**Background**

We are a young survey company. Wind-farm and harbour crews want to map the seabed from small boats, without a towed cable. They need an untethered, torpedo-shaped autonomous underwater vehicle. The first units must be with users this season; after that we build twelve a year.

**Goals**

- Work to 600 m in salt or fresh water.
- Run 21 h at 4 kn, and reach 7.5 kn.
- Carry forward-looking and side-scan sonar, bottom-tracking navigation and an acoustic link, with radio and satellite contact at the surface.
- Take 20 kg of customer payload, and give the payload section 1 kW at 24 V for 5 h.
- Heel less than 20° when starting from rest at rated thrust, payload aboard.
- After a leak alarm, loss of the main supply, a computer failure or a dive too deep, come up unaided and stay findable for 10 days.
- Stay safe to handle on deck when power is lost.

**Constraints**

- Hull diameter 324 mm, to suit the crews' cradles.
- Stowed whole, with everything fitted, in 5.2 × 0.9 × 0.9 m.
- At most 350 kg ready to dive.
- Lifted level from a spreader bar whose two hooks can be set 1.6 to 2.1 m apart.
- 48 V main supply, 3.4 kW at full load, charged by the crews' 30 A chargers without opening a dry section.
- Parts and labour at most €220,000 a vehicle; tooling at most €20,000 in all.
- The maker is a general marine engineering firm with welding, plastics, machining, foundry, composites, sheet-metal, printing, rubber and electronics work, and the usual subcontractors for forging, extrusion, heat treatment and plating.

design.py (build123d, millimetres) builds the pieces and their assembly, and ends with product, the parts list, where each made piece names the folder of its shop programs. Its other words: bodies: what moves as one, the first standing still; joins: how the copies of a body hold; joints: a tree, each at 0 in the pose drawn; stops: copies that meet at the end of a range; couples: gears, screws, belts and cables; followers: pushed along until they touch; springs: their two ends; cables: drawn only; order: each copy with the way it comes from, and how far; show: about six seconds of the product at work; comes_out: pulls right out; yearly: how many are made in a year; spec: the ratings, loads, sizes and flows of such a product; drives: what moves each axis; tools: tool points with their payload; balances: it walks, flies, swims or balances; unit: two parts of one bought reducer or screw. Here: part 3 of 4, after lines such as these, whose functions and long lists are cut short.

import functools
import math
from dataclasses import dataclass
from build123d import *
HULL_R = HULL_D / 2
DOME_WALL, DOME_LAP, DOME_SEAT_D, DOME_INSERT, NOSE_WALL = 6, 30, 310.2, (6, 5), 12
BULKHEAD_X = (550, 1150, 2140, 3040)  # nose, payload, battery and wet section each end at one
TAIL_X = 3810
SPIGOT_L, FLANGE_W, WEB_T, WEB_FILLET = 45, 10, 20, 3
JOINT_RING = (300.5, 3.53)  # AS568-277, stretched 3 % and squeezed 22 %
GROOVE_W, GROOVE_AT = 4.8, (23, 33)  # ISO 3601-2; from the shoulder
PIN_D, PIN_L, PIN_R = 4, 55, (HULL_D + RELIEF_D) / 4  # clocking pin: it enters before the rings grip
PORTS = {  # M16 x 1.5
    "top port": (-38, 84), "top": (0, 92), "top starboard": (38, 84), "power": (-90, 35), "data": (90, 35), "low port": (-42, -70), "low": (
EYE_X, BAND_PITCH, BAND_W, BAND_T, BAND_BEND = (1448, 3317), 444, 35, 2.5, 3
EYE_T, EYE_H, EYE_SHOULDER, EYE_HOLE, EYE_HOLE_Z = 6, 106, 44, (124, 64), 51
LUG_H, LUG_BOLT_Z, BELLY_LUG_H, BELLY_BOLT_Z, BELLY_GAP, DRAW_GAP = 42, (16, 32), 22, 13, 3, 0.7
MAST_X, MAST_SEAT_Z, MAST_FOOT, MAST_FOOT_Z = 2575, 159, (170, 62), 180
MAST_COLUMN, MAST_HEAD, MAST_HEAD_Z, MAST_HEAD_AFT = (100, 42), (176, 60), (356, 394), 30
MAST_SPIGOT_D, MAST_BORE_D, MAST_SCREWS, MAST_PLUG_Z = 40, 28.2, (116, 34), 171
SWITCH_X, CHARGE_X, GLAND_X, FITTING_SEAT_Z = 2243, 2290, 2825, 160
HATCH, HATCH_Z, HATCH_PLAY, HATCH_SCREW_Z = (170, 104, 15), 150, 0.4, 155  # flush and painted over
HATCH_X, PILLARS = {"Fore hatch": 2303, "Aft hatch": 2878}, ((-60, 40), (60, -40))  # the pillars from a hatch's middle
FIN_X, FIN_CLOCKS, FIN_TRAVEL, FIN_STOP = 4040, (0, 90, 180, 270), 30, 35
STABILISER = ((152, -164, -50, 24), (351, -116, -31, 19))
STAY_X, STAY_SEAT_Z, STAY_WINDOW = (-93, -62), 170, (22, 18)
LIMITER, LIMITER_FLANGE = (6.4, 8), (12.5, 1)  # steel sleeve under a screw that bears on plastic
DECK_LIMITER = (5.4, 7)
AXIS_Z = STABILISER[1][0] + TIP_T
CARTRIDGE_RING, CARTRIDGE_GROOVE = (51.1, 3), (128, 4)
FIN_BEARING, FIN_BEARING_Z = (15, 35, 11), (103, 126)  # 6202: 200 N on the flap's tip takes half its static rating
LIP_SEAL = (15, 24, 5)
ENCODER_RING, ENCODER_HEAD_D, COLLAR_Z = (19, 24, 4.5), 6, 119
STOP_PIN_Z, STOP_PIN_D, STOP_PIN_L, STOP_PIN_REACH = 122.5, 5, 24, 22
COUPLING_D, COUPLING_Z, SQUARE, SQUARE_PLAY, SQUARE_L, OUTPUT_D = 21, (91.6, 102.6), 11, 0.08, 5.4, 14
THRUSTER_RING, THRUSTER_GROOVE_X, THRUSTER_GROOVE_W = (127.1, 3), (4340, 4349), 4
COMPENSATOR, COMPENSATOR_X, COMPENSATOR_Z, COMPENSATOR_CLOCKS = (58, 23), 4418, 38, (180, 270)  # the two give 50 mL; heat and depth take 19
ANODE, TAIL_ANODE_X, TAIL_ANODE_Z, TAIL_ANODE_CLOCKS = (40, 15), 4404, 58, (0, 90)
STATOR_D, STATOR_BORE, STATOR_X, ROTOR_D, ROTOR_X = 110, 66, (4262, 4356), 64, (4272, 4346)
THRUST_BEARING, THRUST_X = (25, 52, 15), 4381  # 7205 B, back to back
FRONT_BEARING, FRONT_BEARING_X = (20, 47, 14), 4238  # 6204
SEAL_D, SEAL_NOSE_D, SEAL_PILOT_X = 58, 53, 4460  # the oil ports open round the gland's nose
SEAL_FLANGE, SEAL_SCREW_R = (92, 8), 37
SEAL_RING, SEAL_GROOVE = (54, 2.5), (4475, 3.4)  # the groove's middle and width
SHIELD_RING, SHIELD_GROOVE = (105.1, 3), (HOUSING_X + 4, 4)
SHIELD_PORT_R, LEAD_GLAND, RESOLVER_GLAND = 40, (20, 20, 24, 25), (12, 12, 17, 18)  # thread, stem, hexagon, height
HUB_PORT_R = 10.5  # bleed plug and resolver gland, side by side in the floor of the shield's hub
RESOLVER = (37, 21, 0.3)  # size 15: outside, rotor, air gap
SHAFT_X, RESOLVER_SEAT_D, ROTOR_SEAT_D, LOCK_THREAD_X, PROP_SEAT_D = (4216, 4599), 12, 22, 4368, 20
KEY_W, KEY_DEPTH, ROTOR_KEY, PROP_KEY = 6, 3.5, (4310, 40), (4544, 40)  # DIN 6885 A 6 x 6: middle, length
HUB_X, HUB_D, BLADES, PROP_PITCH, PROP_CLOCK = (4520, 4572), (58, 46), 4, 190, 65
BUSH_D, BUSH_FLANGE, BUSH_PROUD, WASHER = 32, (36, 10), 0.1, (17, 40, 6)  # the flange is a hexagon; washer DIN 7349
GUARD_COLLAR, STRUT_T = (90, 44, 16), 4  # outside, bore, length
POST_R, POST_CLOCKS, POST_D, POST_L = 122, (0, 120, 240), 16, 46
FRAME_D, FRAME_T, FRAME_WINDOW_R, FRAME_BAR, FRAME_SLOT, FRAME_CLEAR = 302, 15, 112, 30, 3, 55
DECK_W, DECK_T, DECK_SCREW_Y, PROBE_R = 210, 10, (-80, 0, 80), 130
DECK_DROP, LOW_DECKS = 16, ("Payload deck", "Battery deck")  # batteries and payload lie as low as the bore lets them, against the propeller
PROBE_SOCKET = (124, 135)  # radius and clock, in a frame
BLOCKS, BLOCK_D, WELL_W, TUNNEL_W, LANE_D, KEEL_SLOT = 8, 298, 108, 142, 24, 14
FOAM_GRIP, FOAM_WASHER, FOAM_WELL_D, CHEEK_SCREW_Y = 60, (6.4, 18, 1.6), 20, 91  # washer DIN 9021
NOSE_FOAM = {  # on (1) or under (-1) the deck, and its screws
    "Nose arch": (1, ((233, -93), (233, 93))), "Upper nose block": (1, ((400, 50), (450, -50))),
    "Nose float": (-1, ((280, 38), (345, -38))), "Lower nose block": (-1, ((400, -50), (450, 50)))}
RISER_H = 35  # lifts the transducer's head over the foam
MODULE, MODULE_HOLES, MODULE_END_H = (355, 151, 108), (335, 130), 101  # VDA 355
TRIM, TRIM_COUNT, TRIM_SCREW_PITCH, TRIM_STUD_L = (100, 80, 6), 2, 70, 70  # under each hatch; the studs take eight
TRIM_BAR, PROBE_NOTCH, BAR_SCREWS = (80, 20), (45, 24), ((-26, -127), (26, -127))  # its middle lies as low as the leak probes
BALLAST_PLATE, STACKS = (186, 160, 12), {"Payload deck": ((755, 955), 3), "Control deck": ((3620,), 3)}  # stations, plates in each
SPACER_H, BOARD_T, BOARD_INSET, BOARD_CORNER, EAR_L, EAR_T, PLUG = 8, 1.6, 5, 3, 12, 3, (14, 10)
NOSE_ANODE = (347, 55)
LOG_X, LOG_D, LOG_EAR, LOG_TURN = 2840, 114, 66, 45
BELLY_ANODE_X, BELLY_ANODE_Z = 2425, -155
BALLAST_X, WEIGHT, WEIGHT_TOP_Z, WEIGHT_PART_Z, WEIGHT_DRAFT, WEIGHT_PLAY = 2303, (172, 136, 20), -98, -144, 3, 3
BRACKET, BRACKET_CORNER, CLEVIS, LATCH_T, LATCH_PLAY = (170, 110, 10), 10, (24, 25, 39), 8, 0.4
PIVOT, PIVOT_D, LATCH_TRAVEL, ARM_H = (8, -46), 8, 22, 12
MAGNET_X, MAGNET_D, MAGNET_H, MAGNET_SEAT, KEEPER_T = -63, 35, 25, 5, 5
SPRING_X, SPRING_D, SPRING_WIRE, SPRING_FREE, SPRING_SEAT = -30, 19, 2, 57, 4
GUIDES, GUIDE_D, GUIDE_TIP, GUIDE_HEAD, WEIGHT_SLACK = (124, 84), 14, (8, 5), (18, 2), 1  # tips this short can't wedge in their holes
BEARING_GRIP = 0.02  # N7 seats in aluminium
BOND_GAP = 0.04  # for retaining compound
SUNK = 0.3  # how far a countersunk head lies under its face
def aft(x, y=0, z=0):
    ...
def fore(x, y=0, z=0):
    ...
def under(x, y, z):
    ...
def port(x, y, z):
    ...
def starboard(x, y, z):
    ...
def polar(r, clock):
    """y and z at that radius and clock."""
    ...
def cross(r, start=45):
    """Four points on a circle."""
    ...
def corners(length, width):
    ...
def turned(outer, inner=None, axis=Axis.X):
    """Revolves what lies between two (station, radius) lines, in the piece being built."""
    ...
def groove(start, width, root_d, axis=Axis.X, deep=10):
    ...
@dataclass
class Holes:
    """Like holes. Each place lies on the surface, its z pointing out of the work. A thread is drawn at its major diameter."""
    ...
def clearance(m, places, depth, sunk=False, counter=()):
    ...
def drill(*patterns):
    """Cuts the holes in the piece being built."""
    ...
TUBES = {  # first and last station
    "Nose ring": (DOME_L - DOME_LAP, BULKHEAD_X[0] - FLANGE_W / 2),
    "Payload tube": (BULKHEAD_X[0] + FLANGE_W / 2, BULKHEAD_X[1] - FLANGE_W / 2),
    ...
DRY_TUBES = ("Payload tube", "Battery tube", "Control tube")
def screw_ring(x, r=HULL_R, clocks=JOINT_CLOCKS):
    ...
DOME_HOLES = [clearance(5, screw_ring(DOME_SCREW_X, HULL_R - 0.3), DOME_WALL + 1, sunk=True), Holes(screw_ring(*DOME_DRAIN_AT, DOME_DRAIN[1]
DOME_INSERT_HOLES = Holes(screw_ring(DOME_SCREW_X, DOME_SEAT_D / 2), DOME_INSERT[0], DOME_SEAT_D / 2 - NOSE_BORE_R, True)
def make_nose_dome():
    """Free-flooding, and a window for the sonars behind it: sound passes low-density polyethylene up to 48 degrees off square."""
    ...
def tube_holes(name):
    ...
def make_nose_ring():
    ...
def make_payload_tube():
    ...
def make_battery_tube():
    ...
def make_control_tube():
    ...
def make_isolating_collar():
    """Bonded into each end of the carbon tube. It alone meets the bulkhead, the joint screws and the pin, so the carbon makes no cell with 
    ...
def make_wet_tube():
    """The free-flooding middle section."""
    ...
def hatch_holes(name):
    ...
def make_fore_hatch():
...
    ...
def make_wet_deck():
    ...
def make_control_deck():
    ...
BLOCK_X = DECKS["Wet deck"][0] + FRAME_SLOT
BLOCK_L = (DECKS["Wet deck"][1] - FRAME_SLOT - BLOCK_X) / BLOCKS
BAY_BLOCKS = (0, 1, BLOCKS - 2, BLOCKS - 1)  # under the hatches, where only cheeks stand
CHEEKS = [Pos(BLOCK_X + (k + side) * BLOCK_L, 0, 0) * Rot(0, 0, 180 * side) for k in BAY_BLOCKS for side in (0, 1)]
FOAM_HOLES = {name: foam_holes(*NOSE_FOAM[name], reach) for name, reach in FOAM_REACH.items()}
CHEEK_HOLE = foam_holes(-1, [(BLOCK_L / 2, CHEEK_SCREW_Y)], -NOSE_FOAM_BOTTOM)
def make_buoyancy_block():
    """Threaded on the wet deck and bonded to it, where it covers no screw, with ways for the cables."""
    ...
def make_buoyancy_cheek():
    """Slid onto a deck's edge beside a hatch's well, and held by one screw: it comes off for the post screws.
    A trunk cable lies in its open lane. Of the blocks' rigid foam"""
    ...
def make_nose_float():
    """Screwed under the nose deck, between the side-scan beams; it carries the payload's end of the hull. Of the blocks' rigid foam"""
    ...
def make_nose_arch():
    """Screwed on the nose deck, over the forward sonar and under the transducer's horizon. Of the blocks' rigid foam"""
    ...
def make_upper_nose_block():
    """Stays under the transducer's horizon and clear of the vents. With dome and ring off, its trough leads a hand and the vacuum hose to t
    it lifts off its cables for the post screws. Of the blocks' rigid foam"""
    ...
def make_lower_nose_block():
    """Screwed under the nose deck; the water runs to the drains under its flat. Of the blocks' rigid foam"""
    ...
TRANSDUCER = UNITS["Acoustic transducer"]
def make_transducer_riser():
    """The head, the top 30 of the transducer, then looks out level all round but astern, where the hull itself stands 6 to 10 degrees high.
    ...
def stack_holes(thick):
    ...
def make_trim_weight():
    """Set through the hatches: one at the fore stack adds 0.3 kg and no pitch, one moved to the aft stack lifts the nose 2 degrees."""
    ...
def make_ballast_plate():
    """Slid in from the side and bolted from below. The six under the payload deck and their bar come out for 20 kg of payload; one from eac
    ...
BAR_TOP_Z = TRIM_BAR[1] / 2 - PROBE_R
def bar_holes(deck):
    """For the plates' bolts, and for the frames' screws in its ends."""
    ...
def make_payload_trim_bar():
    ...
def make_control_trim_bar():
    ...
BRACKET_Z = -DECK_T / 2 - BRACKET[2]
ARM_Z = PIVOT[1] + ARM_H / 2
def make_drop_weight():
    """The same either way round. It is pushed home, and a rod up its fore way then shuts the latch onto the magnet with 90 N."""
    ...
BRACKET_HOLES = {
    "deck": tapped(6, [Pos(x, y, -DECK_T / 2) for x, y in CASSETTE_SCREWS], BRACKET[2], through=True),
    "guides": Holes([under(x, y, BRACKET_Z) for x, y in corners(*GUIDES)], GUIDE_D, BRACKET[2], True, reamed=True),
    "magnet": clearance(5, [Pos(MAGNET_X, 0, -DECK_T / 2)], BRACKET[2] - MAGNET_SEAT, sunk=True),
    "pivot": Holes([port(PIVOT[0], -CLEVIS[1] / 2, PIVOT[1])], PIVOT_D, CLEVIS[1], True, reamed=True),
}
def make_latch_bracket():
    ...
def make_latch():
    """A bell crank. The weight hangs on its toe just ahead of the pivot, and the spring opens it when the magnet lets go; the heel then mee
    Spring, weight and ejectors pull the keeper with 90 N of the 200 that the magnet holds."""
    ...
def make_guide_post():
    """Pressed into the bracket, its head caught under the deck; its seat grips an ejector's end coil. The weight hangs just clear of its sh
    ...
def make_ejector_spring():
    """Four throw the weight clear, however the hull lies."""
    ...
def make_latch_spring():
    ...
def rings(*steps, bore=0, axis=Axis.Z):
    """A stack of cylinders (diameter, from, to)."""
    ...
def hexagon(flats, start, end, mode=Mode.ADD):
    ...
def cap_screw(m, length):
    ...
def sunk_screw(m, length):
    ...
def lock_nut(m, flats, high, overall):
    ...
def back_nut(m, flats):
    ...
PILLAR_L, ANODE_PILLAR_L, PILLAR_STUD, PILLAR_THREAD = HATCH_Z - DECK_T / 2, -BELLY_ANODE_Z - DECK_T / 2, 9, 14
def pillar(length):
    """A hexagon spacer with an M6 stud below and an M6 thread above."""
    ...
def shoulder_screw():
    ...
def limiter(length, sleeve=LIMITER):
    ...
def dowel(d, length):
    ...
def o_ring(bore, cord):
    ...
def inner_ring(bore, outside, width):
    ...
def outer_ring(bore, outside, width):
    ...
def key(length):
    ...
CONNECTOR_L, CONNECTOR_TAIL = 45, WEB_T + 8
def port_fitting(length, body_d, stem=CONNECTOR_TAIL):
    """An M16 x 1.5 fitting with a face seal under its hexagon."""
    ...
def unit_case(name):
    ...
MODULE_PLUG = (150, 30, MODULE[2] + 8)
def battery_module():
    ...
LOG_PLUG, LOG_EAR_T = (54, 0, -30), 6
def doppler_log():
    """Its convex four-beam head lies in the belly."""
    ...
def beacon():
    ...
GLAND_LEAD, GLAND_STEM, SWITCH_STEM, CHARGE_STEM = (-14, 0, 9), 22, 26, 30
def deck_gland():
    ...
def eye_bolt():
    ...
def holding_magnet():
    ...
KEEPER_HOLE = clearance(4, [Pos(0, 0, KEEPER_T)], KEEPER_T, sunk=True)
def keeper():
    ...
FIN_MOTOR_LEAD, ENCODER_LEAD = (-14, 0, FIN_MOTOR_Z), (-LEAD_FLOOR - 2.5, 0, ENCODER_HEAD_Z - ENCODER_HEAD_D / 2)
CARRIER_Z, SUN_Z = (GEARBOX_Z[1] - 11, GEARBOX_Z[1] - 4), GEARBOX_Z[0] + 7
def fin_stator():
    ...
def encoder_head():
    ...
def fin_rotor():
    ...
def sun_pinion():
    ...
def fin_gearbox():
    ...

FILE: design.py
def gearbox_output():
    with BuildPart() as output:
        turned([(CARRIER_Z[0], 13), (CARRIER_Z[1], 13), (CARRIER_Z[1], OUTPUT_D / 2), (SQUARE_Z[0] + SQUARE_L, OUTPUT_D / 2)], axis=Axis.Z)
        square_end(SQUARE_Z[0])
    return output.part


def thruster_rotor():
    hub = [(FRONT_BEARING_END, 13), (FRONT_BEARING_END + 6, 13), (FRONT_BEARING_END + 6, 17), (ROTOR_X[0], 17)]
    with BuildPart() as rotor:
        turned([*hub, *[(x, ROTOR_D / 2) for x in ROTOR_X], (ROTOR_X[1], 17), (LOCK_THREAD_X, 17)], [(x, (ROTOR_SEAT_D - BEARING_GRIP) / 2) for x in (FRONT_BEARING_END, LOCK_THREAD_X)])
        with Locations((LOCK_THREAD_X, 0, 0)):
            Box(LOCK_THREAD_X - ROTOR_X[0], KEY_W, KEYSEATS[0][2] + KEY_W + 0.3, align=(Align.MAX, Align.CENTER, Align.MIN), mode=Mode.SUBTRACT)
    return rotor.part


def lead_gland(thread_d, stem, flats, high):
    """Seals on its leads, and on a face seal under its hexagon."""
    with BuildPart() as gland:
        hexagon(flats, 0, 8)
        turned([(-stem, thread_d / 2), (high, thread_d / 2)], axis=Axis.Z)
    return gland.part


def seal_gland():
    """The fixed half of the face seal. Its nose holds the thrust bearings, and lets the oil through to them by four holes."""
    nose, r, room_x = SEAL_NOSE_D / 2, SEAL_D / 2 - 0.03, SHAFT_COLLAR_END + 13
    with BuildPart() as gland:
        outside = [(THRUST_END, nose), (SEAL_PILOT_X, nose), (SEAL_PILOT_X + 2, r), (HOUSING_END, r), (HOUSING_END, SEAL_FLANGE[0] / 2), (COLLAR_X[0], SEAL_FLANGE[0] / 2)]
        outside += [(COLLAR_X[0], GUARD_COLLAR[1] / 2 - 0.05), (COLLAR_X[0] + 3, GUARD_COLLAR[1] / 2 - 0.05)]
        turned(outside, [(THRUST_END, 23), (room_x, 23), (room_x, 16.04), (COLLAR_X[0] + 3, 16.04)])
        groove(SEAL_GROOVE[0] - SEAL_GROOVE[1] / 2, SEAL_GROOVE[1], SEAL_RING[0])
        drill(Holes(screw_ring(COMPENSATOR_X + 2, nose, FIN_CLOCKS), 8, 4, True), clearance(5, [aft(COLLAR_X[0], y, z) for y, z in cross(SEAL_SCREW_R)], SEAL_FLANGE[1]))
    return gland.part


def compensator():
    """The rod in its crown's recess shows the level."""
    d, high = COMPENSATOR
    with BuildPart() as can:
        turned([(-9, 6), (0, 6), (0, d / 2), (high - 1, d / 2), (high, d / 2 - 1)], [(-9, 0), (high - 1, 0), (high - 1, 2), (high - 6, 2), (high - 6, 7), (high, 7)], Axis.Z)
    return can.part


# ---------------------------------------------------------------- where each copy sits, about the hull axis

HULL = Pos(0, 0, AXIS_Z) * Rot(0, 0, 90)  # the nose points to -y, port is +x
HERE = [Pos()]
PROP_TURN = [Rot(PROP_CLOCK, 0, 0)]
BALLAST = [Pos(BALLAST_X, 0, 0)]
ON_LIMITER = [Pos(0, 0, LIMITER_FLANGE[1])]
STABILISER_TIP = Pos(0, 0, STABILISER[1][0])


def each(frames, places):
    return [frame * place for frame in frames for place in places]


def seated(holes, frames=HERE):
    """Where the screws of those holes bear."""
    return each(frames, [p * Pos(0, 0, -SUNK if holes.sink else -holes.counter[1] if holes.counter else 0) for p in holes.places])


FRAMES = [Pos(BULKHEAD_X[0] - FRAME_AT, 0, 0) * Rot(0, 180, 0)] + [Pos(x + FRAME_AT, 0, 0) for x in BULKHEAD_X]  # these stand on posts
FRAMES += [Pos(end + SLOT_FLOOR, 0, 0) * Rot(0, 0, 180) for _, end in list(DECKS.values())[1:]]
FRAME_DECKS = [*DECKS, *list(DECKS)[1:]]
FRAME_KINDS = ["Low frame" if deck in LOW_DECKS else "Rack frame" for deck in FRAME_DECKS]
POST_SEATS = [frame * seat for frame, deck in zip(FRAMES, DECKS) for seat in seated(FRAME_HOLES["posts"])[: None if deck in STACKS else len(POST_CLOCKS)]]

# What each bulkhead's ports hold, in the order of PORTS, and which way their heads face
BLANK = "Blanking plug"
PORT_FITTINGS = (
    (fore, ("Connector", "Relief valve", "Connector", "Connector", "Connector", BLANK, BLANK, "Depth sensor")),
    (fore, (BLANK, BLANK, BLANK, "Power connector", "Connector", BLANK, BLANK, BLANK)),
    (aft, ("Power connector", "Relief valve", "Connector", "Power connector", "Connector", BLANK, BLANK, BLANK)),
    (fore, ("Connector", "Relief valve", "Antenna connector", "Power connector", "Connector", "Connector", "Emergency depth sensor", "Connector")),
)


def port_place(k, name):
    return Pos(BULKHEAD_X[k], *PORTS[name]) * PORT_FITTINGS[k][0](0) * Pos(0, 0, WEB_T / 2)


def fittings(kind):
    return [port_place(k, name) for k, (_, held) in enumerate(PORT_FITTINGS) for name, what in zip(PORTS, held) if what == kind]


UNIT_PLACES = [(unit, unit.place(y)) for unit in UNITS.values() for y in unit.ys]

LUG_PADS = [Pos(x, 0, 0) * Rot(0, 0, turn) * port(0, -gap - BAND_T, HULL_R) for xs, gap in zip(BAND_X, (FRONT_GAP, REAR_GAP)) for x in xs for turn in (0, 180)]
BELLY_PADS = [Pos(x, 0, 0) * Rot(0, 180, turn) * port(0, -BELLY_GAP - BAND_T, HULL_R) for x in BAND_X[1] for turn in (0, 180)]
ANTENNA_Z = (MAST_PLUG_Z + 22, MAST_HEAD_Z[1] - 16)
MAST_PLUG_L, SOCKET_L, SOCKET_STEM = 65, 30, FRAME_T + 12
DECK_SLEEVES = [frame * fore(0, y, deck_z(deck)) for frame, deck in zip(FRAMES, FRAME_DECKS) for y in DECK_SCREW_Y]
BAR_SLEEVES = [frame * fore(0, y, z) for frame, deck in zip(FRAMES, FRAME_DECKS) if deck in STACKS for y, z in BAR_SCREWS]
FOAM_SEATS = [seat for holes in FOAM_HOLES.values() for seat in seated(holes)] + seated(CHEEK_HOLE, CHEEKS)
GUIDE_PLACES = each(BALLAST, [Pos(x, y, 0) for x, y in corners(*GUIDES)])


def stack_nuts(deck):
    stations, count = STACKS[deck]
    return seated(*stack_holes(count * BALLAST_PLATE[2]), [Pos(x, 0, BAR_TOP_Z) for x in stations])


PLACES = {
    **{name: HERE for name in ("Nose dome", *TUBES, "Tail cone")},
    **{name: [Pos(0, 0, deck_z(name))] for name in DECKS},
    "Isolating collar": [Pos(x, 0, 0) * Rot(0, 0, turn) for x, turn in zip(TUBES["Wet tube"], (0, 180))],
    "Bulkhead": [Pos(x, 0, 0) for x in BULKHEAD_X],
    "Clocking pin": [aft(x - PIN_L / 2, 0, PIN_R) for x in BULKHEAD_X],
    "Tail pin": [aft(TAIL_X - (PIN_L - FLANGE_W) / 2, 0, PIN_R)],
    "Joint O-ring": [aft(x + way * (at + GROOVE_W / 2)) for name in DRY_TUBES for x, way in zip(TUBES[name], (1, -1)) for at in GROOVE_AT],
    "Joint screw": [p for name in list(TUBES)[1:] for p in seated(tube_holes(name)[0])],
    "Nose screw": seated(tube_holes("Nose ring")[0]),
    "Dome screw": seated(DOME_HOLES[0]),
    "Dome insert": seated(DOME_INSERT_HOLES),
    "Bonding screw": [Pos(BULKHEAD_X[k], 0, 0) * BULKHEAD_HOLES[f"{side} bonding"].places[0] for k, side in ((0, "fore"), (2, "aft"), (3, "fore"))],
    **{kind: fittings(kind) for kind in ("Connector", "Antenna connector", "Power connector", "Relief valve", "Depth sensor", "Emergency depth sensor", BLANK)},
    **{name: [Pos(0, 0, -HULL_R)] for name in KEELS},
    "Eye plate": [port(x, EYE_T / 2, HULL_R) for x in EYE_X],
    **{name: [Pos(x, 0, 0) for x in BAND_X[0]] for name in ("Front band", "Front liner")},
    **{name: [Pos(x, 0, 0) * Rot(0, 0, turn) for x in BAND_X[1] for turn in (0, 180)] for name in ("Rear band", "Rear liner")},
    "Lug pad": LUG_PADS,
    "Belly pad": BELLY_PADS,
    "Band bolt": seated(pad_holes("Lug pad"), LUG_PADS[::2]),
    "Belly bolt": seated(pad_holes("Belly pad"), BELLY_PADS[::2]),
    "Band nut": seated(pad_holes("Lug pad"), LUG_PADS[1::2]) + seated(pad_holes("Belly pad"), BELLY_PADS[1::2]),
    # racks
    **{name: [frame for frame, kind in zip(FRAMES, FRAME_KINDS) if kind == name] for name in ("Rack frame", "Low frame")},
    "Rack post": each(POST_SEATS, [under(0, 0, -FRAME_T / 2)]),
    "Frame sleeve": POST_SEATS,
    "Post screw": each(POST_SEATS, ON_LIMITER),
    "Deck sleeve": DECK_SLEEVES + BAR_SLEEVES,
    "Deck screw": each(DECK_SLEEVES, ON_LIMITER),
    "Bar screw": each(BAR_SLEEVES, ON_LIMITER),
    "Probe socket": seated(FRAME_HOLES["socket"], FRAMES[-1:]),
    "Leak probe": seated(FRAME_HOLES["probe"], [FRAMES[1], FRAMES[2], FRAMES[4], FRAMES[8]]) + seated(SHIELD_HOLES["probe"]),
    **{name: [unit.place(y) for y in unit.ys] for name, unit in UNITS.items()},
    "Unit screw": [place * Pos(x, y, EAR_T) for unit, place in UNIT_PLACES if not unit.raised for x, y in unit.ears()],
    "Transducer riser": [TRANSDUCER.place(0) * Pos(0, 0, -RISER_H)],
    "Riser screw": [TRANSDUCER.place(0) * Pos(x, y, EAR_T) for x, y in TRANSDUCER.ears()],
    **{name: [board.place()] for name, board in BOARDS.items()},
    "Board spacer": [board.place() * Pos(x, y, -SPACER_H) for board in BOARDS.values() for x, y in board.ears()],
    "Board screw": [board.place() * Pos(x, y, BOARD_T) for board in BOARDS.values() for x, y in board.ears()],
    "Battery module": MODULES,
    "Module screw": each(MODULES, [Pos(x, y, MODULE_END_H) for x, y in corners(*MODULE_HOLES)]),
    **{name: HERE for name in ("Payload trim bar", "Control trim bar", *NOSE_FOAM)},
    "Foam washer": FOAM_SEATS,
    "Foam screw": each(FOAM_SEATS, [Pos(0, 0, FOAM_WASHER[2])]),
    "Ballast plate": [Pos(x, 0, BAR_TOP_Z + k * BALLAST_PLATE[2]) for stations, count in STACKS.values() for x in stations for k in range(count)],
    "Ballast screw": [bolt for deck in STACKS for bolt in seated(bar_holes(deck)[0])],
    "Ballast nut": [nut for deck in STACKS for nut in stack_nuts(deck)],
    "Anode": [Pos(*NOSE_ANODE, DECK_T / 2), under(BELLY_ANODE_X, 0, BELLY_ANODE_Z), *POCKETS["anode"][1].places],
    # wet section
    "Buoyancy block": [Pos(BLOCK_X + k * BLOCK_L, 0, 0) for k in range(BLOCKS) if k not in BAY_BLOCKS],
    "Buoyancy cheek": CHEEKS,
    "Trim stud": [Pos(x, y, TRIM_STUD_L + 1 - DECK_T / 2) for x, y in TRIM_STUDS],
    "Trim weight": [Pos(x, 0, DECK_T / 2 + k * TRIM[2]) for x in HATCH_X.values() for k in range(TRIM_COUNT)],
    "Trim nut": [Pos(x, y, DECK_T / 2 + TRIM_COUNT * TRIM[2]) for x, y in TRIM_STUDS],
    "Hatch pillar": [Pos(x, y, DECK_T / 2) for x, y in HATCH_PILLARS],
    "Anode pillar": [under(BELLY_ANODE_X, 0, -DECK_T / 2)],
    **{name: HERE for name in HATCH_X},
    "Hatch screw": [p for name in HATCH_X for p in seated(hatch_holes(name))],
    "Socket nut": [under(x, 0, HATCH_Z) for x in (SWITCH_X, CHARGE_X)],
    "Gland nut": [under(GLAND_X, 0, HATCH_Z)],
    "Doppler log": [Pos(LOG_X, 0, 0)],
    "Log screw": each(LOG_EARS, [under(0, 0, -DECK_T / 2 - LOG_EAR_T)]),
    "Power switch": [Pos(SWITCH_X, 0, FITTING_SEAT_Z)],
    "Charge socket": [Pos(CHARGE_X, 0, FITTING_SEAT_Z)],
    "Deck gland": [Pos(GLAND_X, 0, FITTING_SEAT_Z)],
    "Mast": [Pos(MAST_X, 0, 0)],
    "Antenna": [Pos(MAST_X, 0, 0)],
    "Beacon": [Pos(MAST_X, 0, MAST_HEAD_Z[1])],
    "Mast plug": each([Pos(MAST_X, 0, 0)], MAST_SOCKET.places),
    "Mast screw": [Pos(MAST_X + x, y, MAST_SCREW_Z) for x, y in corners(*MAST_SCREWS)],
    "Drop weight": BALLAST,
    "Eye bolt": each(BALLAST, [Pos(0, 0, WEIGHT_TOP_Z)]),
    "Latch bracket": BALLAST,
    "Latch": each(BALLAST, [port(0, LATCH_T / 2, 0)]),
    "Latch screw": seated(BRACKET_HOLES["pivot"], BALLAST),
    "Latch nut": each(BALLAST, [starboard(PIVOT[0], CLEVIS[1] / 2, PIVOT[1])]),
    "Latch spring": each(BALLAST, [Pos(SPRING_X, 0, ARM_Z)]),
    "Guide post": GUIDE_PLACES,
    "Ejector spring": each(GUIDE_PLACES, [Pos(0, 0, WEIGHT_TOP_Z)]),
    "Holding magnet": each(BALLAST, [Pos(MAGNET_X, 0, BRACKET_Z + MAGNET_SEAT)]),
    "Magnet screw": seated(BRACKET_HOLES["magnet"], BALLAST),
    "Keeper": each(BALLAST, [Pos(MAGNET_X, 0, ARM_Z)]),
    "Keeper screw": seated(KEEPER_HOLE, each(BALLAST, [Pos(MAGNET_X, 0, ARM_Z)])),
    "Bracket screw": seated(CASSETTE_HOLES),
    # fins
    **{name: FIN_SEATS[:1] for name in ("Red stabiliser", "Red flap")},
    **{name: FIN_SEATS[1:] for name in ("Yellow stabiliser", "Yellow flap")},
    **{name: FIN_SEATS for name in ("Fin cartridge", "Fin shaft", "Coupling sleeve", "Gearbox plate", "Fin gearbox", "Gearbox output", "Sun pinion", "Fin stator", "Fin rotor", "Encoder ring")},
    "Encoder head": each(FIN_SEATS, [Pos(0, 0, ENCODER_HEAD_Z)]),
    **{name: each(FIN_SEATS, [Pos(0, 0, z) for z in FIN_BEARING_Z]) for name in ("Fin bearing inner", "Fin bearing outer")},
    "Lip seal": each(FIN_SEATS, [Pos(0, 0, LIP_SEAL_Z + k * LIP_SEAL[2]) for k in range(2)]),
    "Cartridge O-ring": each(FIN_SEATS, [Pos(0, 0, CARTRIDGE_GROOVE[0] + CARTRIDGE_GROOVE[1] / 2)]),
    "Stop pin": each(FIN_SEATS, [aft(STOP_PIN_REACH - STOP_PIN_L, 0, STOP_PIN_Z)]),
    "Cartridge screw": seated(CARTRIDGE_HOLES["flange"], FIN_SEATS),
    "Plate screw": seated(PLATE_HOLES["cartridge"], FIN_SEATS),
    "Gearbox screw": seated(PLATE_HOLES["gearbox"], FIN_SEATS),
    "Flap screw": seated(FLAP_HOLE, FIN_SEATS),
    "Stay sleeve": seated(STAY_HOLES, FIN_SEATS),
    "Stay screw": each(seated(STAY_HOLES, FIN_SEATS), ON_LIMITER),
    "Tip insert": seated(INSERT_HOLES, FIN_SEATS),
    "Tip plate": each(FIN_SEATS, [STABILISER_TIP]),
    "Tip screw": seated(TIP_HOLES[0], each(FIN_SEATS, [STABILISER_TIP])),
    # thruster
    **{name: HERE for name in ("Thruster housing", "End shield", "Thruster stator", "Resolver stator", "Resolver rotor", "Seal gland", "Seal sleeve", "Guard collar", "Guard ring")},
    **{name: PROP_TURN for name in ("Propeller shaft", "Thruster rotor", "Propeller")},
    "Hub bush": each(PROP_TURN, [BUSH_TURN]),
    **{name: [aft(THRUST_X + k * THRUST_BEARING[2]) for k in range(2)] for name in ("Thrust bearing inner", "Thrust bearing outer")},
    **{name: [aft(FRONT_BEARING_X)] for name in ("Front bearing inner", "Front bearing outer")},
    **{name: each(PROP_TURN, [Pos(x, 0, floor)]) for name, (x, _, floor) in zip(("Rotor key", "Propeller key"), KEYSEATS)},
    "Bearing nut": [fore(THRUST_X)],
    "Propeller washer": [aft(BUSH_END)],
    "Propeller nut": [aft(BUSH_END + WASHER[2])],
    "Thruster O-ring": [aft(x + THRUSTER_GROOVE_W / 2) for x in THRUSTER_GROOVE_X],
    "Gland O-ring": [aft(SEAL_GROOVE[0])],
    "Shield O-ring": [aft(SHIELD_GROOVE[0] + SHIELD_GROOVE[1] / 2)],
    "Oil compensator": POCKETS["compensator"][1].places,
    "Fill valve": seated(OIL_HOLE),
    "Oil plug": seated(SHIELD_HOLES["bleed"]),
    "Thruster screw": seated(CONE_HOLES["thruster"]),
    "Shield screw": seated(SHIELD_HOLES["housing"]),
    "Lead gland": seated(SHIELD_HOLES["leads"]),
    "Resolver gland": seated(SHIELD_HOLES["resolver"]),
    "Guard strut": [Rot(clock, 0, 0) * port(0, STRUT_T / 2, 0) for clock in FIN_CLOCKS],
    "Guard screw": seated(COLLAR_HOLES[0]),
}


def copies(piece, name):
    return [HULL * place * piece for place in PLACES[name]]


if __name__ == "__main__":
    stabiliser, flap = make_stabiliser(), make_flap()
    assembly = Compound(children=[
        *copies(make_bulkhead(), "Bulkhead"),  # Bulkhead
        *copies(make_nose_dome(), "Nose dome"),  # Nose dome
        *copies(make_nose_ring(), "Nose ring"),  # Nose ring
        *copies(make_payload_tube(), "Payload tube"),  # Payload tube
        *copies(make_battery_tube(), "Battery tube"),  # Battery tube
        *copies(make_wet_tube(), "Wet tube"),  # Wet tube
        *copies(make_isolating_collar(), "Isolating collar"),  # Isolating collar
        *copies(make_control_tube(), "Control tube"),  # Control tube
        *copies(make_tail_cone(), "Tail cone"),  # Tail cone
        *copies(dowel(PIN_D, PIN_L), "Clocking pin"),  # Clocking pin
        *copies(dowel(PIN_D, TAIL_PIN_L), "Tail pin"),  # Tail pin
        *copies(o_ring(*JOINT_RING), "Joint O-ring"),  # Joint O-ring
        *copies(sunk_screw(6, 16), "Joint screw"),  # Joint screw
        *copies(sunk_screw(6, 16), "Nose screw"),  # Nose screw
        *copies(sunk_screw(5, 12), "Dome screw"),  # Dome screw
        *copies(rings((DOME_INSERT[0], -DOME_INSERT[1], 0), bore=5), "Dome insert"),  # Dome insert
        *copies(cap_screw(6, 10), "Bonding screw"),  # Bonding screw
        *copies(port_fitting(CONNECTOR_L, 17), "Connector"),  # Connector
        *copies(port_fitting(CONNECTOR_L, 17), "Antenna connector"),  # Antenna connector
        *copies(port_fitting(CONNECTOR_L, 21), "Power connector"),  # Power connector
        *copies(port_fitting(22, 18, WEB_T), "Relief valve"),  # Relief valve
        *copies(port_fitting(30, 20), "Depth sensor"),  # Depth sensor
        *copies(port_fitting(30, 20), "Emergency depth sensor"),  # Emergency depth sensor
        *copies(port_fitting(8, 0, 14), "Blanking plug"),  # Blanking plug
        *copies(make_keel_strip(), "Keel strip"),  # Keel strip
        *copies(make_fore_keel_strip(), "Fore keel strip"),  # Fore keel strip
        *copies(make_eye_plate(), "Eye plate"),  # Eye plate
        *copies(make_front_band(), "Front band"),  # Front band
        *copies(make_rear_band(), "Rear band"),  # Rear band
        *copies(liner(4, 356), "Front liner"),  # Front liner
        *copies(liner(4, 176), "Rear liner"),  # Rear liner
        *copies(make_lug_pad(), "Lug pad"),  # Lug pad
        *copies(make_belly_pad(), "Belly pad"),  # Belly pad
        *copies(cap_screw(6, 40), "Band bolt"),  # Band bolt
        *copies(cap_screw(6, 40), "Belly bolt"),  # Belly bolt
        *copies(lock_nut(6, 10, 5.2, 7), "Band nut"),  # Band nut
        *copies(make_rack_frame(), "Rack frame"),  # Rack frame
        *copies(make_low_frame(), "Low frame"),  # Low frame
        *copies(make_rack_post(), "Rack post"),  # Rack post
        *copies(cap_screw(6, 65), "Post screw"),  # Post screw
        *copies(limiter(FRAME_T / 2), "Frame sleeve"),  # Frame sleeve
        *copies(cap_screw(5, 25), "Deck screw"),  # Deck screw
        *copies(cap_screw(5, 25), "Bar screw"),  # Bar screw
        *copies(limiter(SLOT_FLOOR, DECK_LIMITER), "Deck sleeve"),  # Deck sleeve
        *copies(make_nose_deck(), "Nose deck"),  # Nose deck
        *copies(make_payload_deck(), "Payload deck"),  # Payload deck
        *copies(make_battery_deck(), "Battery deck"),  # Battery deck
        *copies(make_wet_deck(), "Wet deck"),  # Wet deck
        *copies(make_control_deck(), "Control deck"),  # Control deck
        *copies(rings((4, -10, 0), (14, 0, 10)), "Leak probe"),  # Leak probe
        *copies(rings((12, -SOCKET_STEM, 0), (18, 0, 4), (14, 4, SOCKET_L)), "Probe socket"),  # Probe socket
        *copies(unit_case("Forward sonar"), "Forward sonar"),  # Forward sonar
        *copies(unit_case("Acoustic transducer"), "Acoustic transducer"),  # Acoustic transducer
        *copies(make_transducer_riser(), "Transducer riser"),  # Transducer riser
        *copies(cap_screw(4, 45), "Riser screw"),  # Riser screw
        *copies(unit_case("Side-scan array"), "Side-scan array"),  # Side-scan array
        *copies(unit_case("Sonar processor"), "Sonar processor"),  # Sonar processor
        *copies(unit_case("Side-scan receiver"), "Side-scan receiver"),  # Side-scan receiver
        *copies(unit_case("Acoustic modem"), "Acoustic modem"),  # Acoustic modem
        *copies(unit_case("Payload converter"), "Payload converter"),  # Payload converter
        *copies(unit_case("Junction box"), "Junction box"),  # Junction box
        *copies(unit_case("Water switch"), "Water switch"),  # Water switch
        *copies(unit_case("Inertial unit"), "Inertial unit"),  # Inertial unit
        *copies(unit_case("Ethernet switch"), "Ethernet switch"),  # Ethernet switch
        *copies(unit_case("Radio unit"), "Radio unit"),  # Radio unit
        *copies(unit_case("Thruster contactor"), "Thruster contactor"),  # Thruster contactor
        *copies(unit_case("Thruster drive"), "Thruster drive"),  # Thruster drive
        *copies(unit_case("Fin drive"), "Fin drive"),  # Fin drive
        *copies(unit_case("Emergency battery"), "Emergency battery"),  # Emergency battery
        *copies(unit_case("Mission computer"), "Mission computer"),  # Mission computer
        *copies(unit_case("Hotel converter"), "Hotel converter"),  # Hotel converter
        *copies(unit_case("Payload fan"), "Payload fan"),  # Payload fan
        *copies(unit_case("Control fan"), "Control fan"),  # Control fan
        *copies(cap_screw(4, 10), "Unit screw"),  # Unit screw
        *copies(make_control_board(), "Control board"),  # Control board
        *copies(make_emergency_board(), "Emergency board"),  # Emergency board
        *copies(make_power_board(), "Power board"),  # Power board
        *copies(rings((6, 0, SPACER_H), bore=3.2), "Board spacer"),  # Board spacer
        *copies(cap_screw(3, 16), "Board screw"),  # Board screw
        *copies(battery_module(), "Battery module"),  # Battery module
        *copies(cap_screw(6, 110), "Module screw"),  # Module screw
        *copies(make_trim_weight(), "Trim weight"),  # Trim weight
        *copies(rings((6, -TRIM_STUD_L, 0)), "Trim stud"),  # Trim stud
        *copies(lock_nut(6, 10, 5.2, 7), "Trim nut"),  # Trim nut
        *copies(make_ballast_plate(), "Ballast plate"),  # Ballast plate
        *copies(cap_screw(6, 65), "Ballast screw"),  # Ballast screw
        *copies(lock_nut(6, 10, 5.2, 7), "Ballast nut"),  # Ballast nut
        *copies(make_payload_trim_bar(), "Payload trim bar"),  # Payload trim bar
        *copies(make_control_trim_bar(), "Control trim bar"),  # Control trim bar
        *copies(rings((6, -9, 0), (ANODE[0], 0, ANODE[1])), "Anode"),  # Anode
        *copies(pillar(ANODE_PILLAR_L), "Anode pillar"),  # Anode pillar
        *copies(make_buoyancy_block(), "Buoyancy block"),  # Buoyancy block
        *copies(make_buoyancy_cheek(), "Buoyancy cheek"),  # Buoyancy cheek
        *copies(make_nose_float(), "Nose float"),  # Nose float
        *copies(make_nose_arch(), "Nose arch"),  # Nose arch
        *copies(make_upper_nose_block(), "Upper nose block"),  # Upper nose block
        *copies(make_lower_nose_block(), "Lower nose block"),  # Lower nose block
        *copies(rings((FOAM_WASHER[1], 0, FOAM_WASHER[2]), bore=FOAM_WASHER[0]), "Foam washer"),  # Foam washer
        *copies(cap_screw(6, 70), "Foam screw"),  # Foam screw
        *copies(pillar(PILLAR_L), "Hatch pillar"),  # Hatch pillar
        *copies(make_fore_hatch(), "Fore hatch"),  # Fore hatch
        *copies(make_aft_hatch(), "Aft hatch"),  # Aft hatch
        *copies(sunk_screw(6, 16), "Hatch screw"),  # Hatch screw
        *copies(doppler_log(), "Doppler log"),  # Doppler log
        *copies(cap_screw(6, 16), "Log screw"),  # Log screw
        *copies(rings((24, -SWITCH_STEM, 0), (38, 0, 6)), "Power switch"),  # Power switch
        *copies(rings((24, -CHARGE_STEM, 0), (34, 0, 7)), "Charge socket"),  # Charge socket
        *copies(back_nut(24, 36), "Socket nut"),  # Socket nut
        *copies(deck_gland(), "Deck gland"),  # Deck gland
        *copies(back_nut(16, 24), "Gland nut"),  # Gland nut
        *copies(make_mast(), "Mast"),  # Mast
        *copies(rings((MAST_BORE_D - 0.2, *ANTENNA_Z)), "Antenna"),  # Antenna
        *copies(beacon(), "Beacon"),  # Beacon
        *copies(rings((12, -12, 0), (17, 0, 42), (11, 42, MAST_PLUG_L)), "Mast plug"),  # Mast plug
        *copies(cap_screw(5, 25), "Mast screw"),  # Mast screw
        *copies(make_drop_weight(), "Drop weight"),  # Drop weight
        *copies(eye_bolt(), "Eye bolt"),  # Eye bolt
        *copies(make_latch_bracket(), "Latch bracket"),  # Latch bracket
        *copies(make_latch(), "Latch"),  # Latch
        *copies(shoulder_screw(), "Latch screw"),  # Latch screw
        *copies(lock_nut(6, 10, 5.2, 7), "Latch nut"),  # Latch nut
        *copies(make_latch_spring(), "Latch spring"),  # Latch spring
        *copies(make_guide_post(), "Guide post"),  # Guide post
        *copies(make_ejector_spring(), "Ejector spring"),  # Ejector spring
        *copies(holding_magnet(), "Holding magnet"),  # Holding magnet
        *copies(sunk_screw(5, 12), "Magnet screw"),  # Magnet screw
        *copies(keeper(), "Keeper"),  # Keeper
        *copies(sunk_screw(4, 12), "Keeper screw"),  # Keeper screw
        *copies(sunk_screw(6, 20), "Bracket screw"),  # Bracket screw
        *copies(stabiliser, "Red stabiliser"),  # Red stabiliser
        *copies(stabiliser, "Yellow stabiliser"),  # Yellow stabiliser
        *copies(flap, "Red flap"),  # Red flap
        *copies(flap, "Yellow flap"),  # Yellow flap
        *copies(make_tip_plate(), "Tip plate"),  # Tip plate
        *copies(cap_screw(6, 30), "Stay screw"),  # Stay screw
        *copies(limiter(STAY_SEAT_Z - STABILISER[0][0]), "Stay sleeve"),  # Stay sleeve
        *copies(sunk_screw(4, 12), "Tip screw"),  # Tip screw
        *copies(rings((INSERT[0], -INSERT[1], 0), bore=4), "Tip insert"),  # Tip insert
        *copies(sunk_screw(4, 16), "Flap screw"),  # Flap screw
        *copies(make_fin_cartridge(), "Fin cartridge"),  # Fin cartridge
        *copies(make_fin_shaft(), "Fin shaft"),  # Fin shaft
        *copies(make_coupling_sleeve(), "Coupling sleeve"),  # Coupling sleeve
        *copies(make_gearbox_plate(), "Gearbox plate"),  # Gearbox plate
        *copies(fin_gearbox(), "Fin gearbox"),  # Fin gearbox

        *copies(sun_pinion(), "Sun pinion"),  # Sun pinion
        *copies(gearbox_output(), "Gearbox output"),  # Gearbox output
        *copies(fin_stator(), "Fin stator"),  # Fin stator
        *copies(fin_rotor(), "Fin rotor"),  # Fin rotor
        *copies(encoder_head(), "Encoder head"),  # Encoder head
        *copies(rings((ENCODER_RING[1], COLLAR_Z - ENCODER_RING[2], COLLAR_Z), bore=ENCODER_RING[0] + BOND_GAP), "Encoder ring"),  # Encoder ring
        *copies(inner_ring(*FIN_BEARING), "Fin bearing inner"),  # Fin bearing inner
        *copies(outer_ring(*FIN_BEARING), "Fin bearing outer"),  # Fin bearing outer
        *copies(rings((LIP_SEAL[1] + 0.2, 0, LIP_SEAL[2]), bore=LIP_SEAL[0]), "Lip seal"),  # Lip seal
        *copies(o_ring(*CARTRIDGE_RING), "Cartridge O-ring"),  # Cartridge O-ring
        *copies(dowel(STOP_PIN_D, STOP_PIN_L), "Stop pin"),  # Stop pin
        *copies(sunk_screw(4, 16), "Cartridge screw"),  # Cartridge screw
        *copies(cap_screw(3, 20), "Plate screw"),  # Plate screw
        *copies(cap_screw(3, 12), "Gearbox screw"),  # Gearbox screw
        *copies(make_thruster_housing(), "Thruster housing"),  # Thruster housing
        *copies(make_end_shield(), "End shield"),  # End shield
        *copies(make_propeller_shaft(), "Propeller shaft"),  # Propeller shaft
        *copies(make_propeller(), "Propeller"),  # Propeller
        *copies(make_hub_bush(), "Hub bush"),  # Hub bush
        *copies(rings((STATOR_D - 0.05, *STATOR_X), bore=STATOR_BORE, axis=Axis.X), "Thruster stator"),  # Thruster stator
        *copies(thruster_rotor(), "Thruster rotor"),  # Thruster rotor
        *copies(rings((RESOLVER[0] - BOND_GAP, *RESOLVER_X), bore=RESOLVER[1] + 2 * RESOLVER[2], axis=Axis.X), "Resolver stator"),  # Resolver stator
        *copies(rings((RESOLVER[1], RESOLVER_X[0] + 1, RESOLVER_X[1]), bore=RESOLVER_SEAT_D + BOND_GAP, axis=Axis.X), "Resolver rotor"),  # Resolver rotor
        *copies(seal_gland(), "Seal gland"),  # Seal gland
        *copies(rings((32, SHAFT_COLLAR_END, HUB_X[0]), bore=THRUST_BEARING[0] + 0.02, axis=Axis.X), "Seal sleeve"),  # Seal sleeve
        *copies(inner_ring(*THRUST_BEARING), "Thrust bearing inner"),  # Thrust bearing inner
        *copies(outer_ring(*THRUST_BEARING), "Thrust bearing outer"),  # Thrust bearing outer
        *copies(inner_ring(*FRONT_BEARING), "Front bearing inner"),  # Front bearing inner
        *copies(outer_ring(*FRONT_BEARING), "Front bearing outer"),  # Front bearing outer
        *copies(key(ROTOR_KEY[1]), "Rotor key"),  # Rotor key
        *copies(key(PROP_KEY[1]), "Propeller key"),  # Propeller key
        *copies(rings((34, 0, 2), (38, 2, 9), bore=THRUST_BEARING[0]), "Bearing nut"),  # Bearing nut
        *copies(rings((WASHER[1], 0, WASHER[2]), bore=WASHER[0]), "Propeller washer"),  # Propeller washer
        *copies(lock_nut(16, 24, 14.8, 19.6), "Propeller nut"),  # Propeller nut
        *copies(o_ring(*THRUSTER_RING), "Thruster O-ring"),  # Thruster O-ring
        *copies(o_ring(*SEAL_RING), "Gland O-ring"),  # Gland O-ring
        *copies(o_ring(*SHIELD_RING), "Shield O-ring"),  # Shield O-ring
        *copies(compensator(), "Oil compensator"),  # Oil compensator
        *copies(rings((12, -12, 0), (17, 0, 8)), "Fill valve"),  # Fill valve
        *copies(rings((12, -12, 0), (17, 0, 5)), "Oil plug"),  # Oil plug
        *copies(cap_screw(5, 16), "Thruster screw"),  # Thruster screw
        *copies(cap_screw(5, 25), "Shield screw"),  # Shield screw
        *copies(lead_gland(*LEAD_GLAND), "Lead gland"),  # Lead gland
        *copies(lead_gland(*RESOLVER_GLAND), "Resolver gland"),  # Resolver gland
        *copies(make_guard_collar(), "Guard collar"),  # Guard collar
        *copies(make_guard_strut(), "Guard strut"),  # Guard strut
        *copies(make_guard_ring(), "Guard ring"),  # Guard ring
        *copies(cap_screw(5, 35), "Guard screw"),  # Guard screw
    ])


# ---------------------------------------------------------------- cables but for the mast's lead

def point(x, y, z):
    return [round(v, 3) for v in (HULL * Pos(x, y, z)).position]


def heading(x, y, z):
    return [round(v, 4) for v in (HULL * Pos(x, y, z)).position - HULL.position]


def way(place, sign=1):
    return heading(*place.z_axis.direction * sign)


def outer(k, name):
    """The plug on a bulkhead connector's head."""
    return port_place(k, name) * Pos(0, 0, CONNECTOR_L)


def inner(k, name):
    """The plug on its stem."""
    return port_place(k, name) * under(0, 0, -CONNECTOR_TAIL)


def plug(name, socket, *copy):
    return (UNITS | BOARDS)[name].plug(socket, *copy)


def bend_r(d):
    return 3.3 * d


def cable(d, start, end, *bends):
    """From plug to plug: one easy curve, or straight runs with round bends at the corners given."""
    corners = [start.position, *map(Vector, bends), end.position]
    through = [(start.position, way(start))]
    for before, at, after in zip(corners, corners[1:], corners[2:]):
        a, b = (at - before).normalized(), (after - at).normalized()
        run = bend_r(d) * math.tan(math.radians(a.get_angle(b)) / 2)
        through += [(at - a * run, heading(*a)), (at + b * run, heading(*b))] if run > 0.1 else [(at, heading(*a))]
    through.append((end.position, way(end, -1)))
    return {"d": d, "finish": "orange rubber" if d >= 8 else "black rubber", "through": [["hull", point(*at), to] for at, to in through]}


def rise(place, d, high=0):
    """Where a lead that leaves its deck can turn."""
    (x, y, z), side = place.position, round(place.z_axis.direction.Z)
    return x, y, side * max(side * z + bend_r(d) + 2, high)


def arch_corners(d, start, end, high=0):
    high = max(high, *(abs(rise(place, d)[2]) for place in (start, end)))
    return rise(start, d, high), rise(end, d, high)


def arch(d, start, end, high=0):
    """Between two plugs on one side of a deck."""
    return cable(d, start, end, *arch_corners(d, start, end, high))


def round_edge(d, start, end, side, high=45, lane=0):
    """Between plugs on both sides of a deck, round its port (-1) or starboard (1) edge; lanes lie 5 apart."""
    a, b, y = rise(start, d, high), rise(end, d, high), side * (DECK_W / 2 + 8 + 5 * lane)
    return cable(d, start, end, a, (a[0], y, a[2]), (b[0], y, b[2]), b)


def drop(d, start, end, *bends):
    """Along the hull at the first plug's height, then square into the second."""
    return cable(d, start, end, *bends, (end.position.X, end.position.Y, start.position.Z))


def ahead(place, length):
    return (place * Pos(0, 0, length)).position


def sidestep(start, end, run=30):
    """Two corners that bring a lead across to the second plug's y, on a slant so easy that cores stay side by side."""
    a = ahead(start, run)
    return a, (end.position.X + math.copysign(run, a.X - end.position.X), end.position.Y, a.Z)


def cores(d, count, start, end, *bends):
    """Single cores, side by side."""
    shifts = [(k - (count - 1) / 2) * (d + 0.1) for k in range(count)]
    return [cable(d, Pos(0, dy, 0) * start, Pos(0, dy, 0) * end, *[(x, y + dy, z) for x, y, z in bends]) for dy in shifts]


def snake(start, end, y, low, high, humps):
    """The corners of slack that lies in waves. A joint opens 130 on it, for a hand to reach the plugs."""
    pitch = (end - start) / humps
    return [(start + (k + share) * pitch, y, z) for k in range(humps) for share, z in ((0, low), (0.3, high), (0.5, high), (0.8, low))]


def fold(turn, back, y, z, step):
    """The corners of slack that lies folded twice."""
    return [(turn, y, z), (turn, y, z + step), (back, y, z + step), (back, y, z + 2 * step)]


def module_cores(k):
    """A core for each of a module's poles."""
    start, end = MODULES[k] * aft(*MODULE_PLUG), plug("Junction box", f"module {k + 1}")
    return cores(7, 2, start, end, *(sidestep(start, end) if k % 2 else ()), (end.position.X, end.position.Y, start.position.Z))


def past_modules(side):
    """From the junction box's top, along the modules' port (-1) or starboard (1) side, to a top port of the next bulkhead."""
    y, (port_y, port_z) = side * 116, PORTS["top starboard"]
    return [(UNITS["Junction box"].x, side * 78, 88), (1340, y, 72), (1385, y, 25), *snake(1420, 1980, y, 25, 76, 4), (1985, y, 25), (2020, y, 66), (2056, side * 86, 66), (2100, side * port_y, port_z)]


def wet_trunk(d, name):
    """Through the blocks' lane, with a bow in each bay for unplugging."""
    y, z = PORTS[name]
    bows = [(x + dx, y * share, z) for x in HATCH_X.values() for dx, share in ((-78, 1), (-28, 0.68), (17, 0.68), (67, 1))]
    return cable(d, outer(2, name), outer(3, name), *bows)


def fin_cables(fin, seat):
    leads = {"motor": (4, FIN_MOTOR_LEAD, 63, -27), "encoder": (3, ENCODER_LEAD, 118, -21)}
    for lead, (d, end, z, step) in leads.items():
        start, bends = plug("Fin drive", f"{fin} {lead}"), [(-205, 0, z), *fold(-80, -170, 0, z, step), (end[0], 0, z + 2 * step)]
        yield cable(d, start, seat * under(*end), ahead(start, 55), *[(seat * Pos(*bend)).position for bend in bends])


def probe_cable(probe, end, *bends):
    """Up out of the trim bar's notch first."""
    x = ahead(probe, 12).X
    return cable(3, probe, end, (x, 0, -PROBE_R), (x, 0, bends[0][2]), *bends, (end.position.X, end.position.Y, bends[-1][2]))


def bonding_lead(frame, screw):
    """From an eye under a flooded deck's middle screw to one under the bulkhead's bonding screw."""
    start, end = frame * fore(-LIMITER_FLANGE[1] - 5), screw * Pos(0, 0, 6)
    x, y = (start.position.X + end.position.X) / 2, end.position.Y
    return cable(3, start, end, (x, 0, 0), (x, 0, -50), (x, 0.8 * y, -44), (x, y, 0))


PROBES = [place * Pos(0, 0, 10) for place in PLACES["Leak probe"]]
MAST_PLUG = PLACES["Mast plug"][0]
MAGNET_LEAD = Pos(BALLAST_X + MAGNET_X, 0, 0) * Rot(0, 0, -45) * aft(MAGNET_D / 2, 0, BRACKET_Z - 12)
KEY_LEADS = [under(SWITCH_X, y, FITTING_SEAT_Z - SWITCH_STEM) for y in (3, -3)]
SOCKET, SOCKET_YZ = PLACES["Probe socket"][0], polar(PROBE_SOCKET[0], -PROBE_SOCKET[1])
LEAD_PORT, RESOLVER_PORT = PLACES["Lead gland"][0], PLACES["Resolver gland"][0]
PAYLOAD_RAIL = plug("Payload converter", "out"), plug("Sonar processor", "supply")

# 48 V, 100 A: four 24 V modules on 10 mm2, two in series and two in parallel, through the junction box's main fuse and contactor, which one pole of
#   the key switch holds. Fused there: forward 30 A on 4 mm2 (23 A to the payload converter), aft 60 A on 10 mm2, the charge line 30 A on 6 mm2.
# 48 V, 45 A (90 A peak): thruster contactor to the thruster drive, which has the motor's phases on 6 mm2, the resolver and one fan.
# 24 V, 42 A: payload converter to the other fan and, on 10 mm2, the sonar processor, which feeds the forward sonar, side-scan receiver, modem and depth sensor.
#   A customer's payload plugs into the converter's second outlet, through the deck. The fans carry the racks' heat to the tubes' walls.
# 24 V, 16 A: hotel converter to the power board. Its fuses feed the fin drive (10 A; four motors and four encoders), the control board,
#   the emergency board, the computer (and Doppler log) and the Ethernet switch (inertial unit and radio).
# 21.6 V, 12 Ah: emergency battery to the emergency board, switched there by the key's second pole, so that key off stops everything.
#   It lies under the hotel rail, and rests until that fails, but for a load test at key-on; if it is weak, the thruster contactor stays open.
#   Otherwise the board holds that contactor while the control board's heartbeat runs
#   and its three probes are dry; the two forward probes report over CAN and stop the heartbeat. When that stops, a probe is wet or its own depth sensor,
#   zeroed at key-on, passes 620 m, it pulses the magnet for 2 s, which lets the weight go. The water switch lies in the magnet's own lead,
#   so no pulse reaches the coil in air, whatever the board does. Adrift, it runs the strobe a third of the time and the radio's standby input
#   two minutes in thirty, for 12 days. Each output has its own fuse.
# Every lead of the tail unplugs at the last frame: the motors' at the drives, the leak probe's at the socket in that frame.
# Bonding leads tie the anodes on the flooded decks to the bulkheads, and the joint screws these to the tubes; the tail has its own anodes.
# Ethernet and CAN run along starboard through every bulkhead but the first; the control board commands both drives over CAN.
CABLES = [
    # nose
    cable(8, plug("Forward sonar", "line"), outer(0, "top port"), (298, -46, 19), (345, -46, 84), (400, *PORTS["top port"])),
    cable(6, plug("Acoustic transducer", "line"), outer(0, "top starboard")),
    *[drop(6, outer(0, name), plug("Side-scan array", "line", k), (375, *PORTS[name])) for k, name in enumerate(("power", "data"))],
    *[bonding_lead(FRAMES[k], screw) for k, screw in zip((0, 3, 7), PLACES["Bonding screw"])],
    # payload section
    cable(6, inner(0, "top port"), plug("Sonar processor", "sonar")),
    cable(4, inner(0, "low starboard"), plug("Sonar processor", "depth"), (640, *PORTS["low starboard"]), (640, 114, -55), (690, 114, 60), (712, 70, 100), (735, 0, 100)),
    cable(6, inner(0, "top starboard"), plug("Acoustic modem", "transducer"), (640, *PORTS["top starboard"]), (690, 38, 115), (1015, 25, 115)),
    *[drop(6, inner(0, name), plug("Side-scan receiver", side), (625, *PORTS[name])) for name, side in (("power", "port"), ("data", "starboard"))],
    probe_cable(PROBES[0], plug("Sonar processor", "leak"), (640, -60, -95), (640, -113, -50), (700, -113, 60), (720, -75, 92)),
    arch(3, plug("Payload converter", "fan"), plug("Payload fan", "line")),
    cable(5, plug("Side-scan receiver", "processor"), plug("Sonar processor", "receiver"), (802, 35, -46), (802, 116, -46), (802, 116, 10), (735, 116, 10), (735, 116, 80), (735, 45, 80)),
    arch(5, plug("Acoustic modem", "processor"), plug("Sonar processor", "modem")),
    *cores(7, 2, *PAYLOAD_RAIL, *arch_corners(7, *PAYLOAD_RAIL)),
    *cores(5, 2, outer(1, "power"), plug("Payload converter", "in"), (1075, *PORTS["power"]), (1045, -90, 75), (820, -90, 75), (820, -87, 17)),
    cable(6, outer(1, "data"), plug("Sonar processor", "trunk"), *snake(1070, 816, 90, 35, 100, 2), (812, 90, 35), (770, 90, 98), (770, 20, 98)),
    # battery section
    *[core for k in range(4) for core in module_cores(k)],
    *cores(5, 2, plug("Junction box", "payload"), inner(1, "power")),
    cable(6, plug("Junction box", "trunk fore"), inner(1, "data")),
    *cores(7, 2, plug("Junction box", "power"), inner(2, "power"), *snake(1480, 1980, -90, 35, 105, 3)),
    cable(6, plug("Junction box", "trunk aft"), inner(2, "data"), *snake(1480, 1980, 90, 35, 105, 3)),
    *cores(5.5, 2, plug("Junction box", "charge"), inner(2, "top port"), *past_modules(-1)),
    cable(4, plug("Junction box", "switch"), inner(2, "top starboard"), *past_modules(1)),
    drop(3, PROBES[1], plug("Junction box", "leak")),
    # wet section
    wet_trunk(15, "power"),
    wet_trunk(8, "data"),
    *cores(5.5, 2, outer(2, "top port"), under(CHARGE_X, 0, FITTING_SEAT_Z - CHARGE_STEM), (2222, *PORTS["top port"]), (2262, -20, 58), (2345, -20, 58), (2345, -14, 98), (CHARGE_X, 0, 98)),
    cable(4, KEY_LEADS[0], outer(2, "top starboard"), (SWITCH_X, 3, 105), (2270, 22, 105), (2325, 22, 105), (2325, 22, 75), (2230, 22, 75), (2210, *PORTS["top starboard"])),
    cable(4, KEY_LEADS[1], outer(3, "top port"), (SWITCH_X, -3, 114), (2270, -26, 114), (2350, -26, 114), (2378, -26, 84), *[(x, *PORTS["top port"]) for x in (2394, 2790)], *snake(2810, 2950, -25, 84, 130, 1), (2952, -25, 84), (2968, *PORTS["top port"])),
    drop(4, MAST_PLUG * under(2.5, 0, -12), under(MAST_X, 0, ANTENNA_Z[0])),
    drop(3, MAST_PLUG * under(-2.5, 0, -12), under(MAST_X + 19, 0, MAST_HEAD_Z[1])),
    cable(7, MAST_PLUG * Pos(0, 0, MAST_PLUG_L), PLACES["Deck gland"][0] * fore(*GLAND_LEAD)),
    cable(7, under(GLAND_X, 0, FITTING_SEAT_Z - GLAND_STEM), outer(3, "top starboard"), (GLAND_X, 0, 100), (2862, 20, 60), (2915, 24, 60), (2950, *PORTS["top starboard"])),
    cable(7, Pos(LOG_X, 0, 0) * aft(*LOG_PLUG), outer(3, "low starboard"), (2920, *LOG_PLUG[1:]), (2920, -12, -120), (2920, 42, -120), (2920, *PORTS["low starboard"])),
    cable(4, MAGNET_LEAD, plug("Water switch", "magnet"), ahead(MAGNET_LEAD, 16), (2285, -24, -27), (2320, -24, -70), (2378, -24, -70), *[(x, *PORTS["low port"]) for x in (2394, 2784)],
          (2803, -56, -70), (2907, -56, -70)),
    cable(4, plug("Water switch", "line"), outer(3, "low port"), (2923, -56, -125), (2950, -56, -125), (2955, *PORTS["low port"])),
    # control section
    *cores(7, 2, inner(3, "power"), plug("Thruster contactor", "in")),
    *cores(7, 2, plug("Thruster contactor", "out"), plug("Thruster drive", "in")),
    cable(6, Pos(0, 3, 0) * inner(3, "data"), plug("Ethernet switch", "trunk")),
    cable(4, Pos(0, -3, 0) * inner(3, "data"), plug("Control board", "trunk"), (3100, 87, 35), (3135, 45, 120), (3490, 16, 120)),
    drop(6, inner(3, "top starboard"), plug("Radio unit", "mast")),
    cable(6, inner(3, "low starboard"), plug("Mission computer", "log")),
    drop(4, inner(3, "low port"), plug("Emergency board", "magnet"), (3270, *PORTS["low port"])),
    cable(4, inner(3, "top port"), plug("Emergency board", "key"), (3130, *PORTS["top port"]), (3200, -113, 60), (3300, -113, 60), (3320, -113, -45), (3355, -84, -45)),
    cable(4, inner(3, "low"), plug("Emergency board", "depth"), (3120, *PORTS["low"]), (3170, -30, -96), (3375, -84, -96)),
    probe_cable(PROBES[2], plug("Emergency board", "leak"), (3250, 0, -105)),
    probe_cable(PROBES[3], plug("Emergency board", "aft leak"), (3724, -90, -95), (3480, -90, -95)),
    cable(3, SOCKET * under(0, 0, -SOCKET_STEM), plug("Emergency board", "tail leak"), (3490, *SOCKET_YZ), (3375, -16, SOCKET_YZ[1])),
    arch(3, plug("Thruster drive", "fan"), plug("Control fan", "line")),
    round_edge(6, plug("Thruster contactor", "tap"), plug("Hotel converter", "in"), -1),
    arch(6, plug("Hotel converter", "out"), plug("Power board", "in")),
    round_edge(6, plug("Power board", "fins"), plug("Fin drive", "supply"), 1, lane=2),
    round_edge(4, plug("Power board", "control"), plug("Control board", "supply"), 1),
    round_edge(4, plug("Power board", "switch"), plug("Ethernet switch", "supply"), 1),
    arch(4, plug("Power board", "computer"), plug("Mission computer", "supply"), 85),
    arch(4, plug("Power board", "emergency"), plug("Emergency board", "supply"), 45),
    arch(4, plug("Emergency battery", "out"), plug("Emergency board", "battery")),
    round_edge(4, plug("Emergency board", "contactor"), plug("Thruster contactor", "coil"), -1),
    round_edge(4, plug("Emergency board", "control"), plug("Control board", "emergency"), 1, 55, 1),
    round_edge(4, plug("Emergency board", "beacon"), plug("Radio unit", "beacon"), 1, 62, 2),
    round_edge(5, plug("Ethernet switch", "computer"), plug("Mission computer", "switch"), 1, lane=2),
    arch(5, plug("Ethernet switch", "inertial"), plug("Inertial unit", "line")),
    arch(5, plug("Ethernet switch", "radio"), plug("Radio unit", "switch")),
    round_edge(4, plug("Control board", "computer"), plug("Mission computer", "control"), 1, 68, 3),
    arch(4, plug("Control board", "thruster"), plug("Thruster drive", "bus")),
    arch(4, plug("Control board", "fins"), plug("Fin drive", "bus")),
    # tail
    cable(3, PROBES[4], SOCKET * Pos(0, 0, SOCKET_L), ahead(PROBES[4], 50), (4110, 45, -48), *fold(3880, 3970, 45, -48, -21), (3860, 45, -90), (3820, *SOCKET_YZ)),
    *cores(5, 3, plug("Thruster drive", "phases"), LEAD_PORT * Pos(0, 0, LEAD_GLAND[3]), (3785, -80, 37), (3835, -55, 25), *fold(3970, 3880, -55, 25, 35), (3990, -55, 95), (4090, -48, 48), (4170, *LEAD_YZ)),
    *cores(5, 3, LEAD_PORT * under(0, 0, -LEAD_GLAND[1]), fore(STATOR_X[0], *LEAD_YZ)),
    cable(5, plug("Thruster drive", "resolver"), RESOLVER_PORT * Pos(0, 0, RESOLVER_GLAND[3]), (3785, -42, 37), (3830, -45, -110), *fold(3970, 3880, -45, -110, 34), (4085, -45, -42), (4135, 0, -HUB_PORT_R)),
    cable(2, RESOLVER_PORT * under(0, 0, -RESOLVER_GLAND[1]), fore(RESOLVER_X[0], 0, -13)),
    *[lead for fin, seat in zip(FINS, FIN_SEATS) for lead in fin_cables(fin, seat)],
]


# ---------------------------------------------------------------- order of assembly

AFT, FORE, PORT, STARBOARD, ABOVE, BELOW = heading(1, 0, 0), heading(-1, 0, 0), heading(0, -1, 0), heading(0, 1, 0), [0, 0, 1], [0, 0, -1]


def named(name, first=0, count=None):
    return [f"{name}-{k + 1}" for k in range(len(PLACES[name]))][first:][:count]


def of(name, k, sets):
    """The k-th of so many equal sets of that piece's copies."""
    count = len(PLACES[name]) // sets
    return named(name, k * count, count)


def place_of(copy):
    name, _, number = copy.rpartition("-")
    return PLACES[name][int(number) - 1]


def between(name, start, end):
    return [copy for copy in named(name) if start < place_of(copy).position.X < end]


def put(names, come, travel):
    return [{"put": [names] if isinstance(names, str) else names, "from": come, "travel": travel}]


def drive(names, travel):
    """Each comes in along its own axis; those that come the same way go in together."""
    steps = {}
    for copy in names:
        steps.setdefault(tuple(way(place_of(copy))), []).append(copy)
    return [step for come, some in steps.items() for step in put(some, list(come), travel)]


def group(name, first, steps, come, travel):
    return [{"group": name, "steps": [{"put": [first] if isinstance(first, str) else first}, *steps]}, *put(f"@{name}", come, travel)]
